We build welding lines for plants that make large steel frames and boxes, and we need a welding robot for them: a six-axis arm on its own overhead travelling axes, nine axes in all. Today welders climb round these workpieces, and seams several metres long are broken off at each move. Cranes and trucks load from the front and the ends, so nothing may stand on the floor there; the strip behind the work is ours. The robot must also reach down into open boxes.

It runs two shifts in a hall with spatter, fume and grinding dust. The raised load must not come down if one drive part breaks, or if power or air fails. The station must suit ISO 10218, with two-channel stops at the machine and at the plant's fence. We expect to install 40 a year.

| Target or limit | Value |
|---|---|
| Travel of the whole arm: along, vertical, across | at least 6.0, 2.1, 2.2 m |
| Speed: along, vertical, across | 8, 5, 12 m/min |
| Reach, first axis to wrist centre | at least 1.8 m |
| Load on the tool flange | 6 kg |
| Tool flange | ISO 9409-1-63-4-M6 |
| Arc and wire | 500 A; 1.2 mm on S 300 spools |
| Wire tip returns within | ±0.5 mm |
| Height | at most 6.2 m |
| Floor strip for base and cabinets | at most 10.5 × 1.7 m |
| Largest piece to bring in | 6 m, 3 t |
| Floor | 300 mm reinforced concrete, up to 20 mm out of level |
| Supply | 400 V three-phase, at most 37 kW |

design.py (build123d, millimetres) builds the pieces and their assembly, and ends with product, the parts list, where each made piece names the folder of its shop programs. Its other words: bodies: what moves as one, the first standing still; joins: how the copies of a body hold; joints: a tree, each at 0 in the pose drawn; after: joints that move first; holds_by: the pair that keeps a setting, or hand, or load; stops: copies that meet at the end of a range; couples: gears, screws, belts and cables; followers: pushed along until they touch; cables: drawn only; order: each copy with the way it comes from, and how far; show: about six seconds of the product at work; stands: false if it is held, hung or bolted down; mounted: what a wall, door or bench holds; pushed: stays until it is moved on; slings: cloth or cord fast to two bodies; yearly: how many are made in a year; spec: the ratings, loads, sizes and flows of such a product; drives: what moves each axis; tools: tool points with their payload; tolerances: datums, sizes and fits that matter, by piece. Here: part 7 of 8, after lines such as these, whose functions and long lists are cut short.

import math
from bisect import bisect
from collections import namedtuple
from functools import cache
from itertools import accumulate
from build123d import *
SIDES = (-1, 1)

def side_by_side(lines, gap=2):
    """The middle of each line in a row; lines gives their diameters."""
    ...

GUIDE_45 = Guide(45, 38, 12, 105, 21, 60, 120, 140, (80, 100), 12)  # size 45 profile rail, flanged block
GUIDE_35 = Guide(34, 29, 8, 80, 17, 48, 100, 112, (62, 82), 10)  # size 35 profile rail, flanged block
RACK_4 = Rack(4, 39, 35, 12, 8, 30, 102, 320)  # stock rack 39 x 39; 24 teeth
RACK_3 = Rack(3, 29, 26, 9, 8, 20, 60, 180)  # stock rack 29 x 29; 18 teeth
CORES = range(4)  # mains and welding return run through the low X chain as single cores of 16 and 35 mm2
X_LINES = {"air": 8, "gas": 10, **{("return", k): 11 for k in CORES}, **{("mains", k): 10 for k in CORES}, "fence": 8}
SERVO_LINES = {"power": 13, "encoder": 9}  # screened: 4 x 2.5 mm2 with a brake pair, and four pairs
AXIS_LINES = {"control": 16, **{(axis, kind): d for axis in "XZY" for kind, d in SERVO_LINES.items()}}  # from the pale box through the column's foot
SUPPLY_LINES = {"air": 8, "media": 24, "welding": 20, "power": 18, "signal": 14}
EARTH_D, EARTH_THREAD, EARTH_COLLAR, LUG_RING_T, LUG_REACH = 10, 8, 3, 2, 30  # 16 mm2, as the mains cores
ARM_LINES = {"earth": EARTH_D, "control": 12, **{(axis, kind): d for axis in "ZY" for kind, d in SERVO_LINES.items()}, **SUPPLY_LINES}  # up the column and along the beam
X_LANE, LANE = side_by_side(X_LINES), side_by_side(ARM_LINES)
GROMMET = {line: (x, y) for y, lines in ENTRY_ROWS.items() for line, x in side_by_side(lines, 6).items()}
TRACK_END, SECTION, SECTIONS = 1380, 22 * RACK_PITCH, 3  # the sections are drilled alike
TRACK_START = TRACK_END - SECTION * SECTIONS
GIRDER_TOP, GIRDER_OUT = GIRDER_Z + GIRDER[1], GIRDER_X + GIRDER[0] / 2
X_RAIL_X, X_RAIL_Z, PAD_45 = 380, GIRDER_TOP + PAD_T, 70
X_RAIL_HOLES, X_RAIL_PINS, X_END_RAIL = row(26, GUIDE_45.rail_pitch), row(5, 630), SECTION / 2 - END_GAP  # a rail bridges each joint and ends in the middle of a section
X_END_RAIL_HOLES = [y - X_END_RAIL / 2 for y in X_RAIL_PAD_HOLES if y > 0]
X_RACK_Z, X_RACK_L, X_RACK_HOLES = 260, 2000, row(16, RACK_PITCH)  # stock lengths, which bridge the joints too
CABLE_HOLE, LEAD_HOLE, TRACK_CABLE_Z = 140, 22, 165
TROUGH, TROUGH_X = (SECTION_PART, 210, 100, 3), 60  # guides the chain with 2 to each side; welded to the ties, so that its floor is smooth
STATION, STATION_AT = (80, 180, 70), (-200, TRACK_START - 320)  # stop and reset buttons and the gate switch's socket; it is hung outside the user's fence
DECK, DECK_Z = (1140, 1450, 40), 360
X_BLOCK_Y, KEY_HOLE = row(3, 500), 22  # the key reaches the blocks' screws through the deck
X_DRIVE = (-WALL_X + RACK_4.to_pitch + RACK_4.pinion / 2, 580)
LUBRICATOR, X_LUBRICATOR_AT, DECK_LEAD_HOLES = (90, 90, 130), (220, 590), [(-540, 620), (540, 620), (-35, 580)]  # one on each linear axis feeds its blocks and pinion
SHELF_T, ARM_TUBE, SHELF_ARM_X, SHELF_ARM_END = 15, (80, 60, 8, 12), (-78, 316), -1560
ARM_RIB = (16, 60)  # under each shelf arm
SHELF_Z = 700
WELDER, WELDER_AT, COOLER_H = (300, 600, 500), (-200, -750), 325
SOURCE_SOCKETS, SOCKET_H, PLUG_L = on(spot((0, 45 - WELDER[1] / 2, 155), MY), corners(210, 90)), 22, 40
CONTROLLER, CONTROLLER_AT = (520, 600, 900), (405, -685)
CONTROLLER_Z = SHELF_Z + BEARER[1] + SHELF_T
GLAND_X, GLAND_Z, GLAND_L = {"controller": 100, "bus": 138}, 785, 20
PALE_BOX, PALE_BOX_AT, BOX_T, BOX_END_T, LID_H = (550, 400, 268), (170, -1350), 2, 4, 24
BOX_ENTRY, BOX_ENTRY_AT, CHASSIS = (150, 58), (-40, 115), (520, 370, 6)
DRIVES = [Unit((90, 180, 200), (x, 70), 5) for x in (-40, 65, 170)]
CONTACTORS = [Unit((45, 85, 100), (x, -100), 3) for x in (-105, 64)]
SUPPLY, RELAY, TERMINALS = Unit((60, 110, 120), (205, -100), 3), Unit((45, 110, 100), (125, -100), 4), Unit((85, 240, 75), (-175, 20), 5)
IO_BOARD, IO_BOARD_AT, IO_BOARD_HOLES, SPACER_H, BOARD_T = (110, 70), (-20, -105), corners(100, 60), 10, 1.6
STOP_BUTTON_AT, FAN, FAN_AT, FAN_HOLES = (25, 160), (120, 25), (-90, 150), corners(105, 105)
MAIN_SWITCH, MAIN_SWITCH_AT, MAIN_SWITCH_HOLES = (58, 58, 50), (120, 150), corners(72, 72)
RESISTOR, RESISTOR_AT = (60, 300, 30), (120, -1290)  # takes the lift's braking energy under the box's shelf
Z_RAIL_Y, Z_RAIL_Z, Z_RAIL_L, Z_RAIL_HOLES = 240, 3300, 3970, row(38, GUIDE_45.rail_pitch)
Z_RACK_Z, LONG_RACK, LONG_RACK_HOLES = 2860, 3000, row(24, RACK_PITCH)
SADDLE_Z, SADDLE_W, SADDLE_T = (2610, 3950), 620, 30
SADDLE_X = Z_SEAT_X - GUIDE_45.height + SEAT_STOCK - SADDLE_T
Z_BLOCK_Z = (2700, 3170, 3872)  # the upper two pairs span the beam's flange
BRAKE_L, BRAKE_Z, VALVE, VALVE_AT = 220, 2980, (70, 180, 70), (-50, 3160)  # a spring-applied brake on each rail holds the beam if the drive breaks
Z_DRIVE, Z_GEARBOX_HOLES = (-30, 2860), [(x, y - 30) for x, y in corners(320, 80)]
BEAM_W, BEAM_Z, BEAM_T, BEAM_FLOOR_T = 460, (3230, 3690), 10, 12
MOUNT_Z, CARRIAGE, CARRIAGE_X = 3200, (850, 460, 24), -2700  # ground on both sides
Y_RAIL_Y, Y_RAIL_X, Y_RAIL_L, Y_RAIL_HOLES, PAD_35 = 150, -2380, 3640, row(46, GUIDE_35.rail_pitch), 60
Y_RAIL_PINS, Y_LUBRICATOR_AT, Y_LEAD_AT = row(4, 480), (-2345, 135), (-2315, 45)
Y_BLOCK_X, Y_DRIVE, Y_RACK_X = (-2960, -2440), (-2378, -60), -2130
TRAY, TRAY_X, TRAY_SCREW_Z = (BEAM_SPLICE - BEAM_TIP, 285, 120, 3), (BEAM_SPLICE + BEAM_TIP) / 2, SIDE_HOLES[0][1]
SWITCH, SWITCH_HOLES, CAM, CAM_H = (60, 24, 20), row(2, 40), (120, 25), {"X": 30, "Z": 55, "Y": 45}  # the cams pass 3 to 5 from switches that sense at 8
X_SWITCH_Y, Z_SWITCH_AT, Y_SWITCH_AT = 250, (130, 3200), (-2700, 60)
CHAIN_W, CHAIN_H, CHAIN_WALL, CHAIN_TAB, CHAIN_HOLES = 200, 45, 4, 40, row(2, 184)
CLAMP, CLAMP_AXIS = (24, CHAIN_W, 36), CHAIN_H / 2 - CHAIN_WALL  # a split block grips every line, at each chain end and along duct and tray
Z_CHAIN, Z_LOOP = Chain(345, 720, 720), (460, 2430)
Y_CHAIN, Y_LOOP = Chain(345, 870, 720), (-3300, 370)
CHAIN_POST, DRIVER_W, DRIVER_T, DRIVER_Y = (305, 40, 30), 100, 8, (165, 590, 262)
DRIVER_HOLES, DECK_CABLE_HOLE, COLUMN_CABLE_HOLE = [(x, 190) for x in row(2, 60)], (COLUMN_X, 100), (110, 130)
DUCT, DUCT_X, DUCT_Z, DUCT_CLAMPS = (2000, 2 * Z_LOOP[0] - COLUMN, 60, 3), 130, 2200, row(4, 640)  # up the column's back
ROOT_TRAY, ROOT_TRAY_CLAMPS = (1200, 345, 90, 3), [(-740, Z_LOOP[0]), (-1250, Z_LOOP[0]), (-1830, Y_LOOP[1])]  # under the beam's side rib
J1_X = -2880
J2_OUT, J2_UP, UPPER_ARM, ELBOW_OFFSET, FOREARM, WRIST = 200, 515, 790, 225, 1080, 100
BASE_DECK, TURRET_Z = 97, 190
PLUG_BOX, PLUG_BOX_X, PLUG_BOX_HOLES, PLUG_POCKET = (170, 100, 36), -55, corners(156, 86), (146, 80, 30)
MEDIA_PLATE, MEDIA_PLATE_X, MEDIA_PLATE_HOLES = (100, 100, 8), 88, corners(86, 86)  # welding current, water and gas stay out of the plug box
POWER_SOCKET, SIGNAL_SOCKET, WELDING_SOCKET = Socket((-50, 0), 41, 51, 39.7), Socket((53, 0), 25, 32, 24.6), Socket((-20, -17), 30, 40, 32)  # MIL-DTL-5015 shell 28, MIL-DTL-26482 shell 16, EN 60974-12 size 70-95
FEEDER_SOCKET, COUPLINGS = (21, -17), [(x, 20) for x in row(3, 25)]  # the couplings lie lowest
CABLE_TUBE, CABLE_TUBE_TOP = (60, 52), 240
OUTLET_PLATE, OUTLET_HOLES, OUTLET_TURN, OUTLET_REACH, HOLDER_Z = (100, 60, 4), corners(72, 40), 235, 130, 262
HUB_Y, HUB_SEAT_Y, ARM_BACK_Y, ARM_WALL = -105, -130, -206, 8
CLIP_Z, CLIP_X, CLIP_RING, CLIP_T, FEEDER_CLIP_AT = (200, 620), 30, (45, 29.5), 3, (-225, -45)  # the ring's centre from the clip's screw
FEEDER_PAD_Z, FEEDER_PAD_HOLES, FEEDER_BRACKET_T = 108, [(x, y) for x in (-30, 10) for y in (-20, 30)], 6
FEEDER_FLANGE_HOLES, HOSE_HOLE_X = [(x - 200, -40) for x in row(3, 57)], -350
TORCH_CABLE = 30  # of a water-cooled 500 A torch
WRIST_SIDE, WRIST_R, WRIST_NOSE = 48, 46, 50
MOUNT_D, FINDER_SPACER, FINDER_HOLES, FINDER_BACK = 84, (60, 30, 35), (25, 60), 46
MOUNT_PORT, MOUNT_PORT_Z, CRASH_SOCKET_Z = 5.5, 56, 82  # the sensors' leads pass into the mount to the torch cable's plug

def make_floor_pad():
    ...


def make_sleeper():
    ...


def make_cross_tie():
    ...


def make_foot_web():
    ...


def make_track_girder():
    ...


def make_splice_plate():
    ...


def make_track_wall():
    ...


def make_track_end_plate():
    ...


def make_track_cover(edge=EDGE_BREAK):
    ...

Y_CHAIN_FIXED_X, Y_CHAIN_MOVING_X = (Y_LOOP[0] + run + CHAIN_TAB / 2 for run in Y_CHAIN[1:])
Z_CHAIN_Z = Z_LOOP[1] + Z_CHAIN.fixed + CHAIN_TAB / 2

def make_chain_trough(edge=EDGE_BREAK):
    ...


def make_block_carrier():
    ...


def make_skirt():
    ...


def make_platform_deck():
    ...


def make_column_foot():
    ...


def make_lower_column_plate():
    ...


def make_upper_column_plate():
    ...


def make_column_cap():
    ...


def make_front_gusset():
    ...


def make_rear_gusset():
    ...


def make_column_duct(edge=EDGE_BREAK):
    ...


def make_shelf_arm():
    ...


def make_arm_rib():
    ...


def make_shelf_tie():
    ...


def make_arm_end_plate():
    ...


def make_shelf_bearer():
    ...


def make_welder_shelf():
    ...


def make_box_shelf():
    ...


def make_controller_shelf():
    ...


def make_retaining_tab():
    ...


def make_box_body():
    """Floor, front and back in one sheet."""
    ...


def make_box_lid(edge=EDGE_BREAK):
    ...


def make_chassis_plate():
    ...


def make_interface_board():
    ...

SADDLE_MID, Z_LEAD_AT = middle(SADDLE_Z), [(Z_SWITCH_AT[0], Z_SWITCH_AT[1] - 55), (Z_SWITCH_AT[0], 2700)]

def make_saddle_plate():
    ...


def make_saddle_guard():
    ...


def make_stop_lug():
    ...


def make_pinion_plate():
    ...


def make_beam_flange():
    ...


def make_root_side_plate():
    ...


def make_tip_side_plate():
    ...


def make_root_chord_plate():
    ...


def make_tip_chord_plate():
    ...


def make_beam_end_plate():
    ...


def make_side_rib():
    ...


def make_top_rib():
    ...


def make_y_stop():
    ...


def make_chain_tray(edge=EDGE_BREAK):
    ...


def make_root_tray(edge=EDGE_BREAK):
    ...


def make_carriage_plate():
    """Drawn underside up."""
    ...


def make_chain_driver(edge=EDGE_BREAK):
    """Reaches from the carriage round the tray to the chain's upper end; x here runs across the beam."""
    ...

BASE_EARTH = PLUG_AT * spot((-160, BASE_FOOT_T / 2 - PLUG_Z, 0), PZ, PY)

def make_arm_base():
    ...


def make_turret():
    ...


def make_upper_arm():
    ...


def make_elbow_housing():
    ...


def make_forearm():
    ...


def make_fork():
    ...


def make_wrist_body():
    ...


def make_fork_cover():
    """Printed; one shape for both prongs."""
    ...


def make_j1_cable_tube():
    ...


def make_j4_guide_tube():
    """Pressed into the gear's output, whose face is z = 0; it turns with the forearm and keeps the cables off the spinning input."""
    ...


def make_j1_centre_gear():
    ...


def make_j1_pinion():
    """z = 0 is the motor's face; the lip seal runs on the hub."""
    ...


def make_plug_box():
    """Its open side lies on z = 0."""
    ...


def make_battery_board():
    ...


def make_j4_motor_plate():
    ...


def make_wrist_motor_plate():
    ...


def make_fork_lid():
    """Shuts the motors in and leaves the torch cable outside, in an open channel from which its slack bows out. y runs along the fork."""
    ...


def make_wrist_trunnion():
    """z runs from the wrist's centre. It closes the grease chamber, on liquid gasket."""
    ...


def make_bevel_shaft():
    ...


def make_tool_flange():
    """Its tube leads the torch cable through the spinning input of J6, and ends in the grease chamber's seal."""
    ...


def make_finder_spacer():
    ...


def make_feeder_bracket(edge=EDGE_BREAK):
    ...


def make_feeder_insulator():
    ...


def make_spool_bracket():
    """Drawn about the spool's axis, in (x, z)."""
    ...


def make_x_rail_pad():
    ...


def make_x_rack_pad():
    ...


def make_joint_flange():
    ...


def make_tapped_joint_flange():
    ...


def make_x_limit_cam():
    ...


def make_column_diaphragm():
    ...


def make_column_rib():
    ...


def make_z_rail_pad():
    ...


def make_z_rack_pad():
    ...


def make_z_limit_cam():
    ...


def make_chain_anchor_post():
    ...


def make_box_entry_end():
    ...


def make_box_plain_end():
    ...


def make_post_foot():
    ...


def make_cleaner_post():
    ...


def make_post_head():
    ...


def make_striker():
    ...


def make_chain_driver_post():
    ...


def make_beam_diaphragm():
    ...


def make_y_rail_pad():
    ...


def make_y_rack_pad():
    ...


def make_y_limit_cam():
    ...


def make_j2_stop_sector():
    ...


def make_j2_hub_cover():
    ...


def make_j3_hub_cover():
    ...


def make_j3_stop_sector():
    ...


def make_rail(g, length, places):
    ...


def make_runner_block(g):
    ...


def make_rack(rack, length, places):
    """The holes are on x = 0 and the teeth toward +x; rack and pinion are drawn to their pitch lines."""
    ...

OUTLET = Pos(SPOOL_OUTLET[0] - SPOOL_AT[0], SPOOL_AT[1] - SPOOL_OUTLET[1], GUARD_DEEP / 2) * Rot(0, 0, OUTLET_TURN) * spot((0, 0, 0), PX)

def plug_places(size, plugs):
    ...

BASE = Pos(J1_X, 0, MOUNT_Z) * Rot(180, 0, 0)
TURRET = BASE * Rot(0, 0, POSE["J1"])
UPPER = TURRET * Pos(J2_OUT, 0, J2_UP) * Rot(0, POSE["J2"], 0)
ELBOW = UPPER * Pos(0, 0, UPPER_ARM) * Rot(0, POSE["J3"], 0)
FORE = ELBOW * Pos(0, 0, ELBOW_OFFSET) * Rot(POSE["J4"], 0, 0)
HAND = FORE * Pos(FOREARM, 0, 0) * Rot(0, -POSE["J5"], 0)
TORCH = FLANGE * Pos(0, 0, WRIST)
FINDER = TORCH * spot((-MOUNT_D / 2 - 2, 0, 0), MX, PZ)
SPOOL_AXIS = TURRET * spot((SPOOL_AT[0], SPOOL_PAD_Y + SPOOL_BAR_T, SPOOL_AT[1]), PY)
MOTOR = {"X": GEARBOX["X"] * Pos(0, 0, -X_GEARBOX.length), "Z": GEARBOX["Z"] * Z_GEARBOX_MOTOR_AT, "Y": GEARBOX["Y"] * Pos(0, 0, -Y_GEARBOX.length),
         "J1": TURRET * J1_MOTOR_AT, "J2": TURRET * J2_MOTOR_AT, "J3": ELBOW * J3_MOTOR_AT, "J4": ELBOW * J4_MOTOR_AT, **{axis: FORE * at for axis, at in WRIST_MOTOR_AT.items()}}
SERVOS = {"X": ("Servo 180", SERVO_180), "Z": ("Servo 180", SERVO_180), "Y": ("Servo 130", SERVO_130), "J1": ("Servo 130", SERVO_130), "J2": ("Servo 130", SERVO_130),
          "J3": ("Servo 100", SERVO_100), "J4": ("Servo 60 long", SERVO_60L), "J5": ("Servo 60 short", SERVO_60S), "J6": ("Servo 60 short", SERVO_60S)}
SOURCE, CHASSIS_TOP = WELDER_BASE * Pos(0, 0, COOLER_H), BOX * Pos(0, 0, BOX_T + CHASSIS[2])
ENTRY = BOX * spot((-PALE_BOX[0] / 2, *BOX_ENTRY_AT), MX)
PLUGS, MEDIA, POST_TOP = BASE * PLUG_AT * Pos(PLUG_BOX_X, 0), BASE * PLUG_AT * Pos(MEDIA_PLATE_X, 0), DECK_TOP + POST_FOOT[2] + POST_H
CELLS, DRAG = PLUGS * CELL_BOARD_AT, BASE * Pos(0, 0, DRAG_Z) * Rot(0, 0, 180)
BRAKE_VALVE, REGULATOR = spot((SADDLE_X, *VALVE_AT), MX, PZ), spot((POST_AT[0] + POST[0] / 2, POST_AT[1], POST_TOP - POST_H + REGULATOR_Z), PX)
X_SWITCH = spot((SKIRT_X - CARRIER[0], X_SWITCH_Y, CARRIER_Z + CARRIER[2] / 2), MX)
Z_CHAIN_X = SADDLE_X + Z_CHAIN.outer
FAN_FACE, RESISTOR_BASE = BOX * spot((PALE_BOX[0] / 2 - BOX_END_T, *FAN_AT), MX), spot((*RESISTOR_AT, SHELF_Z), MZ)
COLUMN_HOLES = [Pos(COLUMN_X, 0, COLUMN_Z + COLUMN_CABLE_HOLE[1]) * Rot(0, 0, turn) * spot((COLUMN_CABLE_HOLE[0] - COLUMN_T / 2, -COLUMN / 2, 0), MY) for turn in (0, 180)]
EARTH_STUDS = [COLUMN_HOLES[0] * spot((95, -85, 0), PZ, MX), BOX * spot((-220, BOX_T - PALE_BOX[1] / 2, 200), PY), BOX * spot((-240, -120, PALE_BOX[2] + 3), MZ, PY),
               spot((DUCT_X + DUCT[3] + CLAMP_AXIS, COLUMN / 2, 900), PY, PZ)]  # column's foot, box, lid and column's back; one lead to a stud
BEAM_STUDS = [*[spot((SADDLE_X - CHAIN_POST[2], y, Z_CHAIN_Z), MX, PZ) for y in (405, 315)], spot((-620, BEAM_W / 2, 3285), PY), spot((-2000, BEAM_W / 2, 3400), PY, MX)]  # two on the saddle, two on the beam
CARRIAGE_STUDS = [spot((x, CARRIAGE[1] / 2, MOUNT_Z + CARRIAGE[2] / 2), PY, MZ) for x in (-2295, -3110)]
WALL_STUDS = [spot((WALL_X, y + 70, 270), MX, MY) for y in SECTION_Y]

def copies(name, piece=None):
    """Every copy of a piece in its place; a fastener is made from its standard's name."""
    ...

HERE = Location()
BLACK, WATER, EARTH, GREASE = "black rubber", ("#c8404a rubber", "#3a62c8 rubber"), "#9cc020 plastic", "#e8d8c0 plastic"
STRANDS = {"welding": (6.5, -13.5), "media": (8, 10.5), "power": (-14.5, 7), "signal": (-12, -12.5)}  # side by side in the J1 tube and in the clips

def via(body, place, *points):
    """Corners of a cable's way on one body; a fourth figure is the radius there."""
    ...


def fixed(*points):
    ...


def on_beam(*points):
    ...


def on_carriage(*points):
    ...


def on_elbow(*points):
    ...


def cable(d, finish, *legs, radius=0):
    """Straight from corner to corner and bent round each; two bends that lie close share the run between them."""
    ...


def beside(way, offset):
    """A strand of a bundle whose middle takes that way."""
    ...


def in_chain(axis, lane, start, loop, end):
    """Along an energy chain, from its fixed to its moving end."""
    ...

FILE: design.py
def motor_socket(axis, body, kind, behind):
    m = SERVOS[axis][1]
    x, y, z = 0.4 * m.frame, 0.13 * m.frame * (-1 if kind == "power" else 1), -m.stator - m.brake - 0.12 * m.frame
    return via(body, MOTOR[axis], (x, y, z - behind), (x, y, z))


def motor_leads(axis, body, behind, forks, *legs):
    """Of an arm's motor: power with brake, and encoder, each from its harness to its socket."""
    d = SERVOS[axis][1].frame // 14
    return [cable(size, BLACK, fork, *legs, motor_socket(axis, body, kind, behind)) for kind, size, fork in zip(SERVO_LINES, (d, min(d, 5)), forks)]


OVER_DRIVES = PALE_BOX[2] - 24  # where the leads cross the pale box, above the chassis


def up_from(x, y, z):
    return via("platform", CHASSIS_TOP, (x, y, z), (x, y, OVER_DRIVES))


def plug(unit, k):
    return up_from(unit.at[0], unit.at[1] + plug_places(unit.size, unit.plugs)[k], unit.size[2] + 10)


def earth_bar(y, up=45):
    return via("platform", CHASSIS_TOP * Pos(*TERMINALS.at, TERMINALS.size[2]), (35, y, 0), (35, y, up))


def board_socket(x, y):
    return up_from(IO_BOARD_AT[0] + x, IO_BOARD_AT[1] + y, SPACER_H + BOARD_T + 10)


def on_box_end(y, z):
    """The terminals of a switch in the box's plain end."""
    return up_from(PALE_BOX[0] / 2 - 30, y, z - BOX_T - CHASSIS[2])


def jumper(start, end):
    """A lead inside the pale box: up from a plug or the entry, over the drives, and down to a plug."""
    return cable(5, BLACK, start, end[::-1])


def inward(line):
    way = via("platform", ENTRY, (*GROMMET[line], 0), (*GROMMET[line], GROMMET[line][1] / -2 - 30))
    return way + fixed((way[1][1].X, way[1][1].Y, CHASSIS_TOP.position.Z + OVER_DRIVES))


def outward(line, reach):
    return via("platform", ENTRY, (*GROMMET[line], 0), (*GROMMET[line], reach))


def under_box(line, reach, x, z):
    """Out of the pale box, down past its shelf and back beneath it."""
    way = outward(line, reach)
    return way + fixed((way[1][1].X, way[1][1].Y, z), (x, way[1][1].Y, z))


def to_lug(body, stud, out=75, collar=EARTH_COLLAR):
    return via(body, stud, *[(x, 0, collar + EARTH_D / 2) for x in (out, LUG_REACH)])


def bond(start, *legs):
    return cable(EARTH_D, EARTH, start[::-1], *legs)


FRONT_X, FRONT_Y, HOLE_Z = COLUMN_HOLES[0].position
REAR_X, REAR_Y, LOW_Z = COLUMN_HOLES[1].position.X, -FRONT_Y, HOLE_Z - 28
IN_HOLE = {line: (x, HOLE_Z + z) for lines, z in ((AXIS_LINES, 30), (SUPPLY_LINES, 0)) for line, x in side_by_side(lines).items()}  # the upper and the middle row in the column's holes
LOW_X = {line: FRONT_X + x for line, x in side_by_side({"gas": 10, "return": 24, "mains": 24, "fence": 8}).items()}  # the lower row in the column's front hole
WELDER_FRONT, WELDER_REAR = WELDER_AT[1] - WELDER[1] / 2 + 45, WELDER_AT[1] + WELDER[1] / 2
PLUG_END, PAST_TRAYS = WELDER_FRONT - SOCKET_H - PLUG_L, DRIVER_Y[1] + 20
UNDER_RIBS, IN_DUCT_X, OVER_CHAIN = SHELF_Z - ARM_TUBE[1] - ARM_RIB[1] - 15, DUCT_X + DUCT[3] + CLAMP_AXIS, Z_CHAIN_Z + 125

def from_track(line):
    """From the hall along the trough and the chain, and up through the deck."""
    lane, z, low = X_LANE[line], TRACK_CABLE_Z + 7 * SIDES[list(X_LINES).index(line) % 2], GIRDER_TOP + TROUGH[3] + CHAIN_H / 2
    x, near = TROUGH_X + lane, TROUGH_X + 0.6 * lane
    start = [(STATION_AT[0], STATION_AT[1] + STATION[1] / 2 + y, STATION[2] / 2) for y in (0, 50)] + [(-20, TRACK_START - 180, 205), (near, TRACK_START - 180, 205)] if line == "fence" else [(near, TRACK_START - y, z - TRACK_CABLE_Z + 14) for y in (500, 320)]
    return (via("track", HERE, *start, (near, TRACK_START - 90, z), (near, TRACK_START + 60, z), (x, TRACK_START + 400, low)) + in_chain("X", lane, "track", "platform", "platform")
            + fixed((x, DECK_CABLE_HOLE[1], DECK_Z - CHAIN_H / 2), (x, DECK_CABLE_HOLE[1], 470)))


def in_front(line):
    """Where a line from the track leaves the column's foot."""
    return fixed((LOW_X[line], FRONT_Y + 130, LOW_Z), (LOW_X[line], FRONT_Y + 60, LOW_Z))


def through_column(line):
    x, z = IN_HOLE[line]
    return fixed((FRONT_X + x, FRONT_Y + 70, z), (REAR_X + x, REAR_Y - 90, z), (REAR_X + x, REAR_Y - 20, z))


def from_box(line):
    """From the pale box to the column's back."""
    x, z = FRONT_X + IN_HOLE[line][0], IN_HOLE[line][1]
    return under_box(line, 75, x, UNDER_RIBS) + fixed((x, -1260, UNDER_RIBS), (x, -1160, z)) + through_column(line)


def up_duct(line):
    """Up the column's duct and through the lift's chain."""
    y = Z_LOOP[0] + LANE[line]
    return (fixed((IN_DUCT_X, y, 1170), (IN_DUCT_X, y, OVER_CHAIN), (Z_CHAIN_X - CHAIN_H / 2, y, OVER_CHAIN)) + in_chain("Z", LANE[line], "platform", "platform", "beam")
            + on_beam((SADDLE_X + CHAIN_H / 2, y, OVER_CHAIN)))


def to_saddle(line):
    x, y = REAR_X + IN_HOLE[line][0], Z_LOOP[0] + LANE[line]
    return fixed((x, y, IN_HOLE[line][1]), (x, y, 850)) + up_duct(line)


def along_beam(line):
    """Through the beam's chain and down beside its tray."""
    lane, high = LANE[line], BEAM_Z[0] + TRAY[3] + Y_CHAIN.outer - CHAIN_H / 2
    x, y = Y_CHAIN_MOVING_X + 200 - lane, Y_LOOP[1] + lane
    return (on_beam((-2300, y, BEAM_Z[0] + TRAY[3] + CHAIN_H / 2)) + in_chain("Y", lane, "beam", "beam", "carriage")
            + on_carriage((x, y, high), (x, PAST_TRAYS, high), (x, PAST_TRAYS, 3075 + lane * (line in SUPPLY_LINES))))


def to_carriage(line):
    (root, splice), z = [y + LANE[line] for y in (Z_LOOP[0], Y_LOOP[1])], BEAM_Z[0] + ROOT_TRAY[3] + CLAMP_AXIS
    return on_beam((-540, root, OVER_CHAIN), (-680, root, z), (-1320, root, z), (-1770, splice, z), (-1950, splice, z)) + along_beam(line)


def to_base(line, face, at, z):
    """From the column's foot to the arm's base."""
    way, end = through_column(line) + to_saddle(line) + to_carriage(line), via("carriage", face, (*at, 220), (*at, z))
    return way + on_carriage((end[0][1].X, way[-1][1].Y, way[-1][1].Z)) + end


def under_j1(line, z):
    return via("carriage", BASE, (*STRANDS[line], z))


# Through the hollow J1, in a free loop over the axis of J2 that swings clear under the Y motor, along the upper arm's back, and in a second loop, long enough to wind round the elbow, to the clip under the feeder
ON_ARM, UNDER_FEEDER, LOOP_R = (CLIP_X + CLIP_RING[0], ARM_BACK_Y - CLIP_RING[1]), (FEEDER_CLIP_AT[1] + CLIP_RING[0], FEEDER_PAD_Z - CLIP_RING[1]), 95
DRESS = (via("carriage", BASE, (0, 0, BASE_DECK + 8)) + via("turret", TURRET, (0, 0, CABLE_TUBE_TOP), (-11, 0, 340, LOOP_R), (-11, -330, 340, LOOP_R), (J2_OUT, -440, J2_UP, LOOP_R))
         + via("upper arm", UPPER, (0, ON_ARM[1], 0, LOOP_R), (*ON_ARM, CLIP_Z[0] - 50, LOOP_R), (*ON_ARM, CLIP_Z[1]), (*ON_ARM, UPPER_ARM + 260, LOOP_R))
         + on_elbow((-190, -380, 270, LOOP_R), (-120, -340, UNDER_FEEDER[1] - 10, LOOP_R), (-120, *UNDER_FEEDER, LOOP_R), (FEEDER_CLIP_AT[0] - 15, *UNDER_FEEDER)))
STRAND = {line: beside(DRESS, (BASE * Pos(*at)).position - BASE.position) for line, at in STRANDS.items()}


def past_clip(line, reach):
    body, at, _ = STRAND[line][-1]
    return [(body, at, 0), (body, at - ELBOW.x_axis.direction * reach, 0)]


def over_j1(line):
    return via("turret", TURRET, (*STRANDS[line], CABLE_TUBE_TOP), (*STRANDS[line], CABLE_TUBE_TOP + 30))


# Rails. 400 V three-phase, 63 A: from the hall by the X chain to the lockable main switch, and on to the terminal block; from its branch breakers to the controller (10 A),
#   the three servo drives (16 A), the power supply (4 A) and, through two contactors in series, the welding source (32 A). All nine motors are wound for 400 V.
#   Earth, all 16 mm2: from the hall to each track section; from the earth bar to box, lid and column; from the column by the lift's chain to the saddle,
#   on to the beam, by its chain to the carriage, and on to the arm's base. Each motor's frame is also earthed by its lead.
#   24 V 10 A from the power supply: brakes of X, Z and Y, brake valve, contactors, safety relay, fan, interface board, limit switches, lubricators and torch cleaner.
#   24 V 5 A from the controller: the arm's brakes, the seam finder and the collision switch. 3.6 V from the battery board: the arm's encoders.
#   Welding current, 500 A: from the source by a 95 mm2 cable and the welding socket to feeder and torch, and back from the work by the return cores in the X chain.
# The controller commands all nine axes. Its bus cable runs to servo drives 1, 2 and 3 in turn, and to the interface board; a second one runs to the welding source.
# X, Z, Y: servo drives 1, 2 and 3, each by a power cable with brake pair and an encoder cable of its own. The control cable (25 x 0.75 mm2; 12 cores from the column on)
#   takes the limit switches to the interface board, and from there to the drives' 24 V inputs; it also feeds lubricators, brake valve and torch cleaner.
# J1 to J6: motor and brake by the power harness, encoder by the signal harness, on the controller's six drives; each harness has a wrist lead through J4 for J5 and J6.
# Seam finder, and the torch's collision switch (24 V, normally closed, on the controller's tool stop input): by the signal harness, its tool lead and the torch cable's signal cores.
# Wire feeder: welding source, by the media bundle, which also holds the gas hose and both water hoses. Torch cleaner: interface board, by its own lead; air at 6 bar by its hose.
# The stop buttons on the box and on the fence station, in series with the gate switch of the user's fence, open both channels of the safety relay. At once it opens the
#   controller's stop input, by the bus cable, and drops both contactors, which ends the arc. When the axes have braked it takes the drives' torque off, and drops their
#   brakes and the brake valve, so that the rail brakes close. They also close when air or power fails, or when drive 2 loses its load or its position.
# A cable that holds several cores or hoses is drawn as one, and all leads inside the pale box alike
HARNESS = ("power", "signal")
TRUNK = through_column("control")[-1:] + fixed((REAR_X + IN_HOLE["control"][0], REAR_Y + 35, IN_HOLE["control"][1]))  # where the control cable and the harnesses branch
SADDLE_FORK = on_beam(*[(x, Z_LOOP[0] + LANE["control"], OVER_CHAIN) for x in (-480, -530)])
CARRIAGE_FORK = on_carriage((-2335, 440, 3120), (-2335, 380, 3120))
WRIST_FORKS = [via("forearm", FORE, (565, y, 15), (595, y, 15)) for y in (-6, 6)]
AIR_FORK, MEDIA_FORK = through_column("air")[-1:], fixed((20, -1060, 820), (20, -1060, 770))
BASE_FORK, INNER_FORK = via("carriage", MEDIA, (0, 0, 150), (0, 0, 125)), via("carriage", BASE, (135, -30, 22), (95, -17, 22))
BEHIND_SADDLE, OVER_CARRIAGE = SADDLE_X + SADDLE_T + 9, MOUNT_Z + CARRIAGE[2] + 8
MEDIA_PORTS = [(9, WATER[0], COUPLINGS[0], -22), (9, WATER[1], COUPLINGS[1], -22), (6, BLACK, COUPLINGS[2], -22), (8, BLACK, FEEDER_SOCKET, -6)]  # water, gas, control: size, finish, place, inner end
CABLES = [
    # from the hall
    *[cable(X_LINES[line, k], BLACK, from_track((line, k)), in_front(line)) for line in ("mains", "return") for k in CORES],
    cable(24, BLACK, under_box("mains", 140, LOW_X["mains"], LOW_Z), in_front("mains")[1:]),
    cable(24, BLACK, in_front("return")[1:], fixed((LOW_X["return"], -800, LOW_Z), (55, -1060, LOW_Z), (55, -1075, 950), (-95, -1170, 1150), (-95, PLUG_END, 1150))),
    cable(8, BLACK, from_track("fence"), in_front("fence"), under_box("fence", 110, LOW_X["fence"], LOW_Z)[::-1]),
    cable(10, BLACK, from_track("gas"), in_front("gas"), fixed((LOW_X["gas"], -380, LOW_Z), (100, -420, 580), (100, -420, 760), (40, -380, 900), (-200, -380, 1200), (-200, WELDER_REAR, 1200))),
    cable(8, WATER[1], from_track("air"), fixed((REAR_X + IN_HOLE["air"][0], 150, HOLE_Z)), through_column("air")[1:]),
    *[cable(EARTH_D, EARTH, via("track", Pos(12 * k, TRACK_START), (55, -500, 45), (55, -330, 45), (55, -100, 205), (55, 60, 205), (55, 200, 262), (190, 480, 262), (190, 700, GIRDER_TOP + 6)),
            via("track", HERE, (190 + 12 * k, stud.position.Y - 250, GIRDER_TOP + 6)), to_lug("track", stud)) for k, stud in enumerate(WALL_STUDS)],
    # on the platform
    cable(18, BLACK, outward("source", 150), fixed((-305, -1200, 1050), (-305, -1130, 1240), (-305, PLUG_END, 1240))),
    *[cable(d, BLACK, outward(line, reach), fixed((ENTRY.position.X - reach, -1118, z), (x, -1118, z), (x, -1075, 1050), *[(x, y, CONTROLLER_Z + GLAND_Z) for y in (-1075, CONTROLLER_AT[1] - CONTROLLER[1] / 2 - GLAND_L)]))
      for line, d, reach, z in (("controller", 16, 105, 775), ("bus", 10, 125, 755)) for x in [CONTROLLER_AT[0] + GLAND_X[line]]],
    cable(8, BLACK, fixed((200, -385, 1000), (200, -335, 1000), (100, -400, 1050), (-120, -400, 1300), (-120, WELDER_REAR, 1300))),  # the source's bus
    cable(8, BLACK, under_box("resistor", 75, RESISTOR_AT[0] - 60, UNDER_RIBS), via("platform", RESISTOR_BASE, (-20, 120, 75), (-20, 120, RESISTOR[2]))),
    cable(EARTH_D, EARTH, under_box("earth", 110, 120, 480), to_lug("platform", EARTH_STUDS[0], 145)),
    bond(to_lug("platform", EARTH_STUDS[3]), up_duct("earth"), on_beam((-430, Z_LOOP[0] + LANE["earth"], OVER_CHAIN)), to_lug("beam", BEAM_STUDS[0], 45)),
    bond(to_lug("beam", BEAM_STUDS[1]), to_lug("beam", BEAM_STUDS[2])),
    bond(to_lug("beam", BEAM_STUDS[3]), along_beam("earth"), to_lug("carriage", CARRIAGE_STUDS[0])),
    bond(to_lug("carriage", CARRIAGE_STUDS[1], 103), to_lug("carriage", BASE * BASE_EARTH, collar=0)),
    cable(8, WATER[1], AIR_FORK, fixed((REAR_X + IN_HOLE["air"][0], 345, HOLE_Z), (-150, 380, HOLE_Z), (-150, 380, 755)), via("platform", REGULATOR, (80, 0, 21), (18, 0, 21))),
    cable(8, WATER[1], via("platform", REGULATOR, (-18, 0, 21), (-60, 0, 21)), fixed((-380, 250, 800), (-380, 335, POST_TOP + 70), (-420, 335, POST_TOP + 70))),
    # linear axes; the Y motor's cables stay outside the circle that the turret and its loop sweep
    *[cable(d, BLACK, from_box(("X", kind)), fixed(*[(REAR_X + IN_HOLE["X", kind][0], 345, z) for z in (IN_HOLE["X", kind][1], 700)], (-30 - behind, 345, 817 + behind)),
            motor_socket("X", "platform", kind, behind))
      for (kind, d), behind in zip(SERVO_LINES.items(), (85, 60))],
    *[cable(d, BLACK, from_box(("Z", kind)), to_saddle(("Z", kind)), on_beam((x, Z_LOOP[0] + LANE["Z", kind], OVER_CHAIN)), motor_socket("Z", "beam", kind, 60)) for (kind, d), x in zip(SERVO_LINES.items(), (-445, -490))],
    *[cable(SERVO_LINES[kind], BLACK, from_box(("Y", kind)), to_saddle(("Y", kind)), to_carriage(("Y", kind)), on_carriage(*way), motor_socket("Y", "carriage", kind, behind))
      for kind, way, behind in (("power", [(-2365, 60, 3020), (-2365, 60, 2784)], 50), ("encoder", [(-2590, PAST_TRAYS, 2880, 100), (-2590, 560, 2740, 80), (-2420, 370, 2710, 200)], 75))],
    cable(AXIS_LINES["control"], BLACK, from_box("control")),
    cable(ARM_LINES["control"], BLACK, TRUNK[:1], to_saddle("control"), SADDLE_FORK[:1]), cable(ARM_LINES["control"], BLACK, SADDLE_FORK[:1], to_carriage("control"), CARRIAGE_FORK[:1]),
    cable(5, BLACK, TRUNK, fixed((-105, 400, 560), (-100, 460, 445), (440, 500, 445), (*DECK_LEAD_HOLES[1], 445), (*DECK_LEAD_HOLES[1], 172), (540, 160, 172), (430, 160, 172), (430, 160, 213), (305, 160, 213),
                                 (305, 190, X_SWITCH.position.Z), (305, X_SWITCH_Y - SWITCH[0] / 2, X_SWITCH.position.Z))),  # limit switches
    cable(5, BLACK, SADDLE_FORK, on_beam((-480, 340, 3140), (-400, Z_LEAD_AT[0][0], Z_LEAD_AT[0][1] + 4), (BEHIND_SADDLE, Z_LEAD_AT[0][0], Z_LEAD_AT[0][1] + 4), (BEHIND_SADDLE, Z_SWITCH_AT[0], Z_SWITCH_AT[1] - SWITCH[0] / 2))),
    cable(5, BLACK, CARRIAGE_FORK, on_carriage((-2260, 230, 3150), (-2260, 70, 3150), (*Y_LEAD_AT, 3160), (*Y_LEAD_AT, OVER_CARRIAGE + 4), (Y_SWITCH_AT[0] + SWITCH[0] / 2, Y_SWITCH_AT[1], OVER_CARRIAGE + 4))),
    cable(8, BLACK, TRUNK, fixed((-100, 350, 720), (-300, 360, 740), (-370, 360, 800), (-370, 350, POST_TOP + 100), (-420, 350, POST_TOP + 100))),  # torch cleaner
    # rail brakes
    cable(8, WATER[1], AIR_FORK, to_saddle("air"), on_beam((-600, Z_LOOP[0] + LANE["air"], OVER_CHAIN), (-600, Z_LOOP[0] + LANE["air"], 3170), (-560, 330, 3140), (-480, 60, 3140)), via("beam", BRAKE_VALVE, (0, 53, 125), (0, 53, VALVE[2] + 10))),
    cable(5, BLACK, SADDLE_FORK, on_beam((-580, 340, 3120), (-500, 40, 3120)), via("beam", BRAKE_VALVE, (0, 0, 125), (0, 0, VALVE[2] + 10))),
    *[cable(4, BLACK, on_beam((SADDLE_X - 35, VALVE_AT[0] + VALVE[1] / 2, 3142), (SADDLE_X - 35, Z_LEAD_AT[0][0] + 3 * s, 3142), (BEHIND_SADDLE, Z_LEAD_AT[0][0] + 3 * s, 3142), (BEHIND_SADDLE, Z_LEAD_AT[0][0] + 3 * s, BRAKE_Z),
                              (BEHIND_SADDLE, s * (Z_RAIL_Y - GUIDE_45.width / 2), BRAKE_Z))) for s in SIDES],
    # lubricators: the lead, the lines along each row of blocks, and the line to the pinion
    cable(5, BLACK, TRUNK, fixed((-110, 405, 565), (-105, 470, 460), (130, 520, 430), (130, 570, 430), (175, 570, 430))),
    *[cable(4, GREASE, fixed((X_LUBRICATOR_AT[0] + s * 25, 635, 420), (X_LUBRICATOR_AT[0] + s * 25, 705, 420), (s * 540, 705, 420), (s * 540, 625, 420), (s * 540, 625, 165), (s * 540, 530, 165), (s * 435, 530, 165),
                             (s * 435, X_BLOCK_Y[0], 165), (s * 435, X_BLOCK_Y[0], X_RAIL_Z + GUIDE_45.height - 20))) for s in SIDES],
    cable(4, GREASE, fixed((175, 590, 420), (*DECK_LEAD_HOLES[2], 420), (*DECK_LEAD_HOLES[2], 280), (X_DRIVE[0] + RACK_4.pinion / 2 + 2, X_DRIVE[1], 280))),
    cable(5, BLACK, SADDLE_FORK, on_beam((-420, 560, 3200), (-420, 560, 2830), (-375, 330, 2830), (-375, 285, 2830))),
    *[cable(4, GREASE, on_beam((-375, 195, 2800), (-375, 170, 2800), (-375, Z_LEAD_AT[1][0] + y, Z_LEAD_AT[1][1] + z), (BEHIND_SADDLE + 5, Z_LEAD_AT[1][0] + y, Z_LEAD_AT[1][1] + z), *way)) for y, z, way in (
        *[(3 * s, -2, [(BEHIND_SADDLE + 5, s * 162, 2700), (BEHIND_SADDLE + 5, s * 162, Z_BLOCK_Z[2]), (BEHIND_SADDLE + 5, s * (Z_RAIL_Y - GUIDE_45.width / 2), Z_BLOCK_Z[2])]) for s in SIDES],
        (0, 3, [(BEHIND_SADDLE + 5, 0, 2725), (-280, Z_DRIVE[0], 2750), (-280, Z_DRIVE[0], Z_DRIVE[1] - RACK_4.pinion / 2 - 2)]))],
    cable(5, BLACK, CARRIAGE_FORK, on_carriage((-2370, 230, 3175), (-2370, 180, 3175))),
    *[cable(4, GREASE, on_carriage((Y_LEAD_AT[0] + x, 90, 3175), (Y_LEAD_AT[0] + x, Y_LEAD_AT[1] + y, 3175), (Y_LEAD_AT[0] + x, Y_LEAD_AT[1] + y, OVER_CARRIAGE), *way)) for x, y, way in (
        *[(0, 5 * s, [(Y_LEAD_AT[0], s * 84, OVER_CARRIAGE), (Y_BLOCK_X[0], s * 84, OVER_CARRIAGE), (Y_BLOCK_X[0], s * (Y_RAIL_Y - GUIDE_35.width / 2), OVER_CARRIAGE)]) for s in SIDES],
        (-5, 0, [(Y_LEAD_AT[0] - 5, -40, OVER_CARRIAGE), (Y_LEAD_AT[0] - 5, Y_DRIVE[1], 3257), (Y_DRIVE[0] + RACK_3.pinion / 2 + 2, Y_DRIVE[1], 3257)]))],
    cable(6, GREASE, on_carriage((-2390, 135, 3170), (-2430, 135, 3170), (-2440, 110, 3060), (-2600, 100, 3010), (J1_X + 150, 120, 3025)), radius=60),  # to the arm's base
    # controller and welding source to the arm's base
    *[cable(ARM_LINES[line], BLACK, fixed((x, -385, 900), (x, -290, 900), (x, -290, HOLE_Z), (x, y, HOLE_Z), (FRONT_X + IN_HOLE[line][0], y, HOLE_Z)), to_base(line, PLUGS, port.at, PLUG_BOX[2] + 26))
      for line, port, x, y in (("power", POWER_SOCKET, 560, -780), ("signal", SIGNAL_SOCKET, 520, -750))],
    cable(20, BLACK, fixed((-95, PLUG_END, 1240), (-95, -1155, 1240), (90, -1090, 1020), (90, -1050, HOLE_Z), (FRONT_X + IN_HOLE["welding"][0], -850, HOLE_Z)), to_base("welding", MEDIA, WELDING_SOCKET.at, MEDIA_PLATE[2] + 26)),
    cable(10, BLACK, fixed((-95, WELDER_FRONT, 1195), (-95, -1095, 1195), (0, -1080, 1100)), MEDIA_FORK),  # gas and the feeder's control
    *[cable(9, colour, fixed((-97, WELDER_FRONT, z), (-97, -1095, z), (-5, -1085, z)), MEDIA_FORK) for colour, z in zip(WATER, (860, 900))],  # from and to the cooler
    cable(24, BLACK, MEDIA_FORK[1:], fixed((20, -1060, HOLE_Z), (FRONT_X + IN_HOLE["media"][0], -720, HOLE_Z)), to_base("media", MEDIA, (0, 0), 150)),
    *[cable(d, finish, BASE_FORK, via("carriage", MEDIA, (*at, 70), (*at, MEDIA_PLATE[2] + 30))) for d, finish, at, _ in MEDIA_PORTS],
    # in and on the arm
    *[cable(d, finish, via("carriage", MEDIA, (*at, MEDIA_PLATE[2] + end), (*at, -50)), INNER_FORK) for d, finish, at, end in MEDIA_PORTS],
    cable(24, BLACK, INNER_FORK[1:], under_j1("media", 22), STRAND["media"]),
    *[part for line, port in zip(HARNESS, (POWER_SOCKET, SIGNAL_SOCKET)) for part in (
        cable(ARM_LINES[line], BLACK, via("carriage", PLUGS, (*port.at, PLUG_BOX[2] - 14), (*port.at, -60)), under_j1(line, 30), STRAND[line][:2]), cable(ARM_LINES[line], BLACK, STRAND[line][1:]))],
    cable(3, BLACK, via("carriage", CELLS, (0, -41, 24), (0, -41, 8), (-35, -41, 8), (-35, 22, 8), (0, 22, 10))),  # battery board
    cable(20, BLACK, via("carriage", MEDIA, (*WELDING_SOCKET.at, MEDIA_PLATE[2] - 14), (*WELDING_SOCKET.at, -60)), under_j1("welding", 30), STRAND["welding"], past_clip("welding", 40)[1:],
          on_elbow((-400, -25, -50), (-480, -38, 40), (-430, -38, ELBOW_OFFSET), (-322, -38, ELBOW_OFFSET))),
    *[cable(9, colour, past_clip("media", 190), on_elbow((-450 + k, 25, 150), (-484 + k, 40, 381), (-370, 40, 477 - k), (-209, 40, 489 - k), (-94 - k, 40, 399), (-60 - k, 0, 300), (-60 - k, 0, ELBOW_OFFSET + 26)), radius=90)
      for colour, k in zip(WATER, (0, 14))],  # cooling water
    *[cable(d, BLACK, past_clip("media", 110), on_elbow((HOSE_HOLE_X, 5, 135), (x, 38, z - 30), (x + 20, 38, z), (-322, 38, z))) for d, x, z in ((8, -385, 200), (6, -400, 250))],  # the feeder's motor and valve; gas
    cable(6, "clear", on_elbow((-230, 0, 309), (-230, 10, 400), (-173, 20, 450), (-90, 70, 370), (-44, 80, 290), (-18, 80, 357), (36, 70, 370), (65, 60, 305), (7, 60, 255), (-60, 70, ELBOW_OFFSET), (-60, 26, ELBOW_OFFSET)), radius=30),  # gas to the torch
    cable(9, BLACK, via("turret", SPOOL_AXIS * OUTLET, (0, 0, OUTLET_REACH - 30), (0, 0, OUTLET_REACH + 110)),
          on_elbow((-397, 130, -6), (-470, 90, 329), (-530, 70, 540), (-690, 50, 740), (-790, 30, 610), (-740, 15, 420), (-610, 0, ELBOW_OFFSET), (-322, 0, ELBOW_OFFSET)), radius=160),  # wire conduit, with a loop for the stretched arm
    # The torch cable holds current, wire, gas, water and the signal cores. Its bow is the slack that it needs to loop round the wrist at either end of J5
    cable(TORCH_CABLE, BLACK, on_elbow((-75, 0, ELBOW_OFFSET), (-30, 0, ELBOW_OFFSET), (60, 5, ELBOW_OFFSET), (235, 5, ELBOW_OFFSET)), via("forearm", FORE, (440, 0, -10), (585, 0, -10), (710, -65, -175), (900, -65, -190)),
          via("wrist", HAND, (-160, 0, 0), (WRIST_NOSE, 0, 0)), via("flange", TORCH, (0, 0, 60))),
    cable(5, BLACK, via("flange", FINDER, (0, 0, 60), (-25, 0, 60), (-15, 45, 20), (MOUNT_PORT_Z, 65, -MOUNT_D / 2 - 2), (MOUNT_PORT_Z, 0, -MOUNT_D / 2 - 2))),  # seam finder
    cable(4, BLACK, via("flange", TORCH, (0, -MOUNT_D / 2, CRASH_SOCKET_Z), (0, -58, CRASH_SOCKET_Z), (0, -58, MOUNT_PORT_Z), (0, 0, MOUNT_PORT_Z))),  # collision switch
    cable(8, BLACK, past_clip("power", 45), on_elbow((-285, -90, 80), (-170, -90, 135), (-40, -90, 215), (30, -15.5, ELBOW_OFFSET), (235, -15.5, ELBOW_OFFSET)), via("forearm", FORE, (340, -26, 6), (460, -6, 15)), WRIST_FORKS[0][:1]),  # wrist leads
    cable(7, BLACK, past_clip("signal", 60), on_elbow((-300, -85, 100), (-170, -90, 150), (-40, -90, 230), (30, -12.5, ELBOW_OFFSET + 11), (235, -12.5, ELBOW_OFFSET + 11)), via("forearm", FORE, (340, -6, 22), (460, 6, 15)), WRIST_FORKS[1][:1]),
    cable(6, BLACK, past_clip("signal", 75), on_elbow((-315, -80, 112), (-180, -82, 160), (-72, -82, ELBOW_OFFSET), (-72, 0, ELBOW_OFFSET))),  # tool lead, to the torch cable's plug
    *motor_leads("J1", "turret", 50, map(over_j1, HARNESS), via("turret", TURRET, (-12, 20, 335), (20, 0, 410), (20, 0, 467))),
    *motor_leads("J2", "turret", 55, map(over_j1, HARNESS), via("turret", TURRET, (60, 45, 278), (170, 130, 385), (240, 225, 450))),
    *motor_leads("J3", "elbow", 45, [past_clip(line, 35) for line in HARNESS], on_elbow((-275, 40, 0), (-63, 40, 0), (-55, 115, -45), (-10, 169, -50))),
    *motor_leads("J4", "elbow", 40, [past_clip(line, 20) for line in HARNESS], on_elbow((-260, 50, 60), (-104, 50, 75), (-95, 103, 100))),
    *motor_leads("J5", "forearm", 29, WRIST_FORKS, via("forearm", FORE, (615, 50, 15))),
    *motor_leads("J6", "forearm", 29, WRIST_FORKS, via("forearm", FORE, (615, 52, 34), (703, 52, 34), (703, -50, 30))),
    # in the pale box
    *[jumper(start, end) for start, end in (
        (inward("mains"), on_box_end(MAIN_SWITCH_AT[0] - 15, MAIN_SWITCH_AT[1] + MAIN_SWITCH[1] / 2)), (on_box_end(MAIN_SWITCH_AT[0] + 15, MAIN_SWITCH_AT[1] + MAIN_SWITCH[1] / 2), plug(TERMINALS, 4)),
        (plug(TERMINALS, 1), plug(CONTACTORS[0], 0)), (plug(CONTACTORS[0], 2), plug(CONTACTORS[1], 0)), (plug(CONTACTORS[1], 2), inward("source")), (plug(TERMINALS, 2), inward("controller")),
        *[(plug(TERMINALS, 3), plug(unit, 4)) for unit in DRIVES], (plug(TERMINALS, 0), plug(SUPPLY, 0)),
        (plug(SUPPLY, 1), plug(RELAY, 0)), (plug(SUPPLY, 2), board_socket(-34, 25)), (plug(SUPPLY, 2), inward("control")),
        (plug(RELAY, 1), on_box_end(STOP_BUTTON_AT[0], STOP_BUTTON_AT[1] + 11)), (plug(RELAY, 1), inward("fence")),
        (plug(RELAY, 2), inward("bus")), *[(plug(RELAY, 2), plug(unit, 1)) for unit in CONTACTORS], (plug(RELAY, 2), board_socket(-8, 25)),
        *[(plug(RELAY, 3), plug(unit, 1)) for unit in DRIVES], (plug(RELAY, 3), inward("control")),
        (inward("bus"), plug(DRIVES[0], 3)), *[(plug(a, 3), plug(b, 3)) for a, b in zip(DRIVES, DRIVES[1:])], (inward("bus"), board_socket(26, 25)),
        (inward("resistor"), plug(DRIVES[1], 0)),
        *[(inward("control"), board_socket(*at)) for at in ((-13, -26), (9, -26), (31, -26), (-45, -10))], *[(plug(unit, 2), board_socket(26, 25)) for unit in DRIVES])],
    cable(4, BLACK, plug(SUPPLY, 1), up_from(PALE_BOX[0] / 2 - 16, FAN_AT[0], FAN_AT[1] + FAN[0] / 2 - BOX_T - CHASSIS[2])[::-1]),  # fan
    *[jumper(inward((axis, kind)), plug(unit, k)) for axis, unit in zip("XZY", DRIVES) for kind, k in zip(SERVO_LINES, (0, 2))],
    cable(EARTH_D, EARTH, earth_bar(80), fixed((ENTRY.position.X + 60, ENTRY.position.Y + GROMMET["earth"][0], ENTRY.position.Z - GROMMET["earth"][1])), inward("earth")[:1]),
    *[cable(EARTH_D, EARTH, earth_bar(y, up), to_lug("platform", stud)) for stud, y, up in zip(EARTH_STUDS[1:3], (-105, 30), (115, 150))],
]

if __name__ == "__main__":
    assembly = Compound(children=[
        *copies("Floor pad", make_floor_pad()),  # Floor pad
        *copies("Sleeper", make_sleeper()),  # Sleeper
        *copies("Cross tie", make_cross_tie()),  # Cross tie
        *copies("Foot web", make_foot_web()),  # Foot web
        *copies("Track girder", make_track_girder()),  # Track girder
        *copies("Joint flange", make_joint_flange()),  # Joint flange
        *copies("Tapped joint flange", make_tapped_joint_flange()),  # Tapped joint flange
        *copies("Track wall", make_track_wall()),  # Track wall
        *copies("X rail pad", make_x_rail_pad()),  # X rail pad
        *copies("X rack pad", make_x_rack_pad()),  # X rack pad
        *copies("Track end plate", make_track_end_plate()),  # Track end plate
        *copies("X limit cam", make_x_limit_cam()),  # X limit cam
        *copies("Splice plate", make_splice_plate()),  # Splice plate
        *copies("Track cover", make_track_cover()),  # Track cover
        *copies("Chain trough", make_chain_trough()),  # Chain trough
        *copies("Block carrier", make_block_carrier()),  # Block carrier

        *copies("Skirt", make_skirt()),  # Skirt
        *copies("Platform deck", make_platform_deck()),  # Platform deck
        *copies("Column foot", make_column_foot()),  # Column foot
        *copies("Lower column plate", make_lower_column_plate()),  # Lower column plate
        *copies("Upper column plate", make_upper_column_plate()),  # Upper column plate
        *copies("Column diaphragm", make_column_diaphragm()),  # Column diaphragm
        *copies("Column cap", make_column_cap()),  # Column cap
        *copies("Column rib", make_column_rib()),  # Column rib
        *copies("Column duct", make_column_duct()),  # Column duct
        *copies("Front gusset", make_front_gusset()),  # Front gusset
        *copies("Rear gusset", make_rear_gusset()),  # Rear gusset
        *copies("Z rail pad", make_z_rail_pad()),  # Z rail pad
        *copies("Z rack pad", make_z_rack_pad()),  # Z rack pad
        *copies("Z limit cam", make_z_limit_cam()),  # Z limit cam
        *copies("Stop lug", make_stop_lug()),  # Stop lug
        *copies("Pinion plate", make_pinion_plate()),  # Pinion plate
        *copies("Chain anchor post", make_chain_anchor_post()),  # Chain anchor post
        *copies("Shelf arm", make_shelf_arm()),  # Shelf arm
        *copies("Arm rib", make_arm_rib()),  # Arm rib
        *copies("Shelf tie", make_shelf_tie()),  # Shelf tie
        *copies("Arm end plate", make_arm_end_plate()),  # Arm end plate
        *copies("Shelf bearer", make_shelf_bearer()),  # Shelf bearer
        *copies("Welder shelf", make_welder_shelf()),  # Welder shelf
        *copies("Box shelf", make_box_shelf()),  # Box shelf
        *copies("Controller shelf", make_controller_shelf()),  # Controller shelf
        *copies("Retaining tab", make_retaining_tab()),  # Retaining tab
        *copies("Box body", make_box_body()),  # Box body
        *copies("Box entry end", make_box_entry_end()),  # Box entry end
        *copies("Box plain end", make_box_plain_end()),  # Box plain end
        *copies("Box lid", make_box_lid()),  # Box lid
        *copies("Chassis plate", make_chassis_plate()),  # Chassis plate
        *copies("Interface board", make_interface_board()),  # Interface board
        *copies("Post foot", make_post_foot()),  # Post foot
        *copies("Cleaner post", make_cleaner_post()),  # Cleaner post
        *copies("Post head", make_post_head()),  # Post head
        *copies("Saddle plate", make_saddle_plate()),  # Saddle plate
        *copies("Striker", make_striker()),  # Striker
        *copies("Chain driver post", make_chain_driver_post()),  # Chain driver post
        *copies("Saddle guard", make_saddle_guard()),  # Saddle guard
        *copies("Beam flange", make_beam_flange()),  # Beam flange
        *copies("Root side plate", make_root_side_plate()),  # Root side plate
        *copies("Tip side plate", make_tip_side_plate()),  # Tip side plate
        *copies("Root chord plate", make_root_chord_plate()),  # Root chord plate
        *copies("Tip chord plate", make_tip_chord_plate()),  # Tip chord plate
        *copies("Beam diaphragm", make_beam_diaphragm()),  # Beam diaphragm
        *copies("Beam end plate", make_beam_end_plate()),  # Beam end plate
        *copies("Side rib", make_side_rib()),  # Side rib
        *copies("Top rib", make_top_rib()),  # Top rib
        *copies("Y rail pad", make_y_rail_pad()),  # Y rail pad
        *copies("Y rack pad", make_y_rack_pad()),  # Y rack pad
        *copies("Y limit cam", make_y_limit_cam()),  # Y limit cam
        *copies("Y stop", make_y_stop()),  # Y stop
        *copies("Chain tray", make_chain_tray()),  # Chain tray
        *copies("Root tray", make_root_tray()),  # Root tray
        *copies("Carriage plate", make_carriage_plate()),  # Carriage plate
        *copies("Chain driver", make_chain_driver()),  # Chain driver
        *copies("Arm base", make_arm_base()),  # Arm base
        *copies("J1 cable tube", make_j1_cable_tube()),  # J1 cable tube
        *copies("Plug box", make_plug_box()),  # Plug box
        *copies("Battery board", make_battery_board()),  # Battery board
        *copies("Turret", make_turret()),  # Turret
        *copies("J1 centre gear", make_j1_centre_gear()),  # J1 centre gear
        *copies("J1 pinion", make_j1_pinion()),  # J1 pinion
        *copies("J2 stop sector", make_j2_stop_sector()),  # J2 stop sector
        *copies("Spool bracket", make_spool_bracket()),  # Spool bracket
        *copies("Upper arm", make_upper_arm()),  # Upper arm
        *copies("J2 hub cover", make_j2_hub_cover()),  # J2 hub cover
        *copies("J3 hub cover", make_j3_hub_cover()),  # J3 hub cover
        *copies("Elbow housing", make_elbow_housing()),  # Elbow housing
        *copies("J3 stop sector", make_j3_stop_sector()),  # J3 stop sector
        *copies("J4 motor plate", make_j4_motor_plate()),  # J4 motor plate
        *copies("J4 guide tube", make_j4_guide_tube()),  # J4 guide tube
        *copies("Feeder bracket", make_feeder_bracket()),  # Feeder bracket
        *copies("Feeder insulator", make_feeder_insulator()),  # Feeder insulator
        *copies("Forearm", make_forearm()),  # Forearm
        *copies("Fork", make_fork()),  # Fork
        *copies("Wrist motor plate", make_wrist_motor_plate()),  # Wrist motor plate
        *copies("Fork cover", make_fork_cover()),  # Fork cover
        *copies("Fork lid", make_fork_lid()),  # Fork lid
        *copies("Wrist body", make_wrist_body()),  # Wrist body
        *copies("Wrist trunnion", make_wrist_trunnion()),  # Wrist trunnion
        *copies("Bevel shaft", make_bevel_shaft()),  # Bevel shaft
        *copies("Tool flange", make_tool_flange()),  # Tool flange
        *copies("Finder spacer", make_finder_spacer()),  # Finder spacer
        *copies("X rail", make_rail(GUIDE_45, SECTION, X_RAIL_HOLES)),  # X rail
        *copies("X end rail", make_rail(GUIDE_45, X_END_RAIL, X_END_RAIL_HOLES)),  # X end rail
        *copies("Z rail", make_rail(GUIDE_45, Z_RAIL_L, Z_RAIL_HOLES)),  # Z rail
        *copies("Y rail", make_rail(GUIDE_35, Y_RAIL_L, Y_RAIL_HOLES)),  # Y rail
        *copies("Runner block 45", make_runner_block(GUIDE_45)),  # Runner block 45
        *copies("Runner block 35", make_runner_block(GUIDE_35)),  # Runner block 35
        *copies("X rack", make_rack(RACK_4, X_RACK_L, X_RACK_HOLES)),  # X rack
        *copies("Z rack", make_rack(RACK_4, LONG_RACK, LONG_RACK_HOLES)),  # Z rack
        *copies("Y rack", make_rack(RACK_3, LONG_RACK, LONG_RACK_HOLES)),  # Y rack
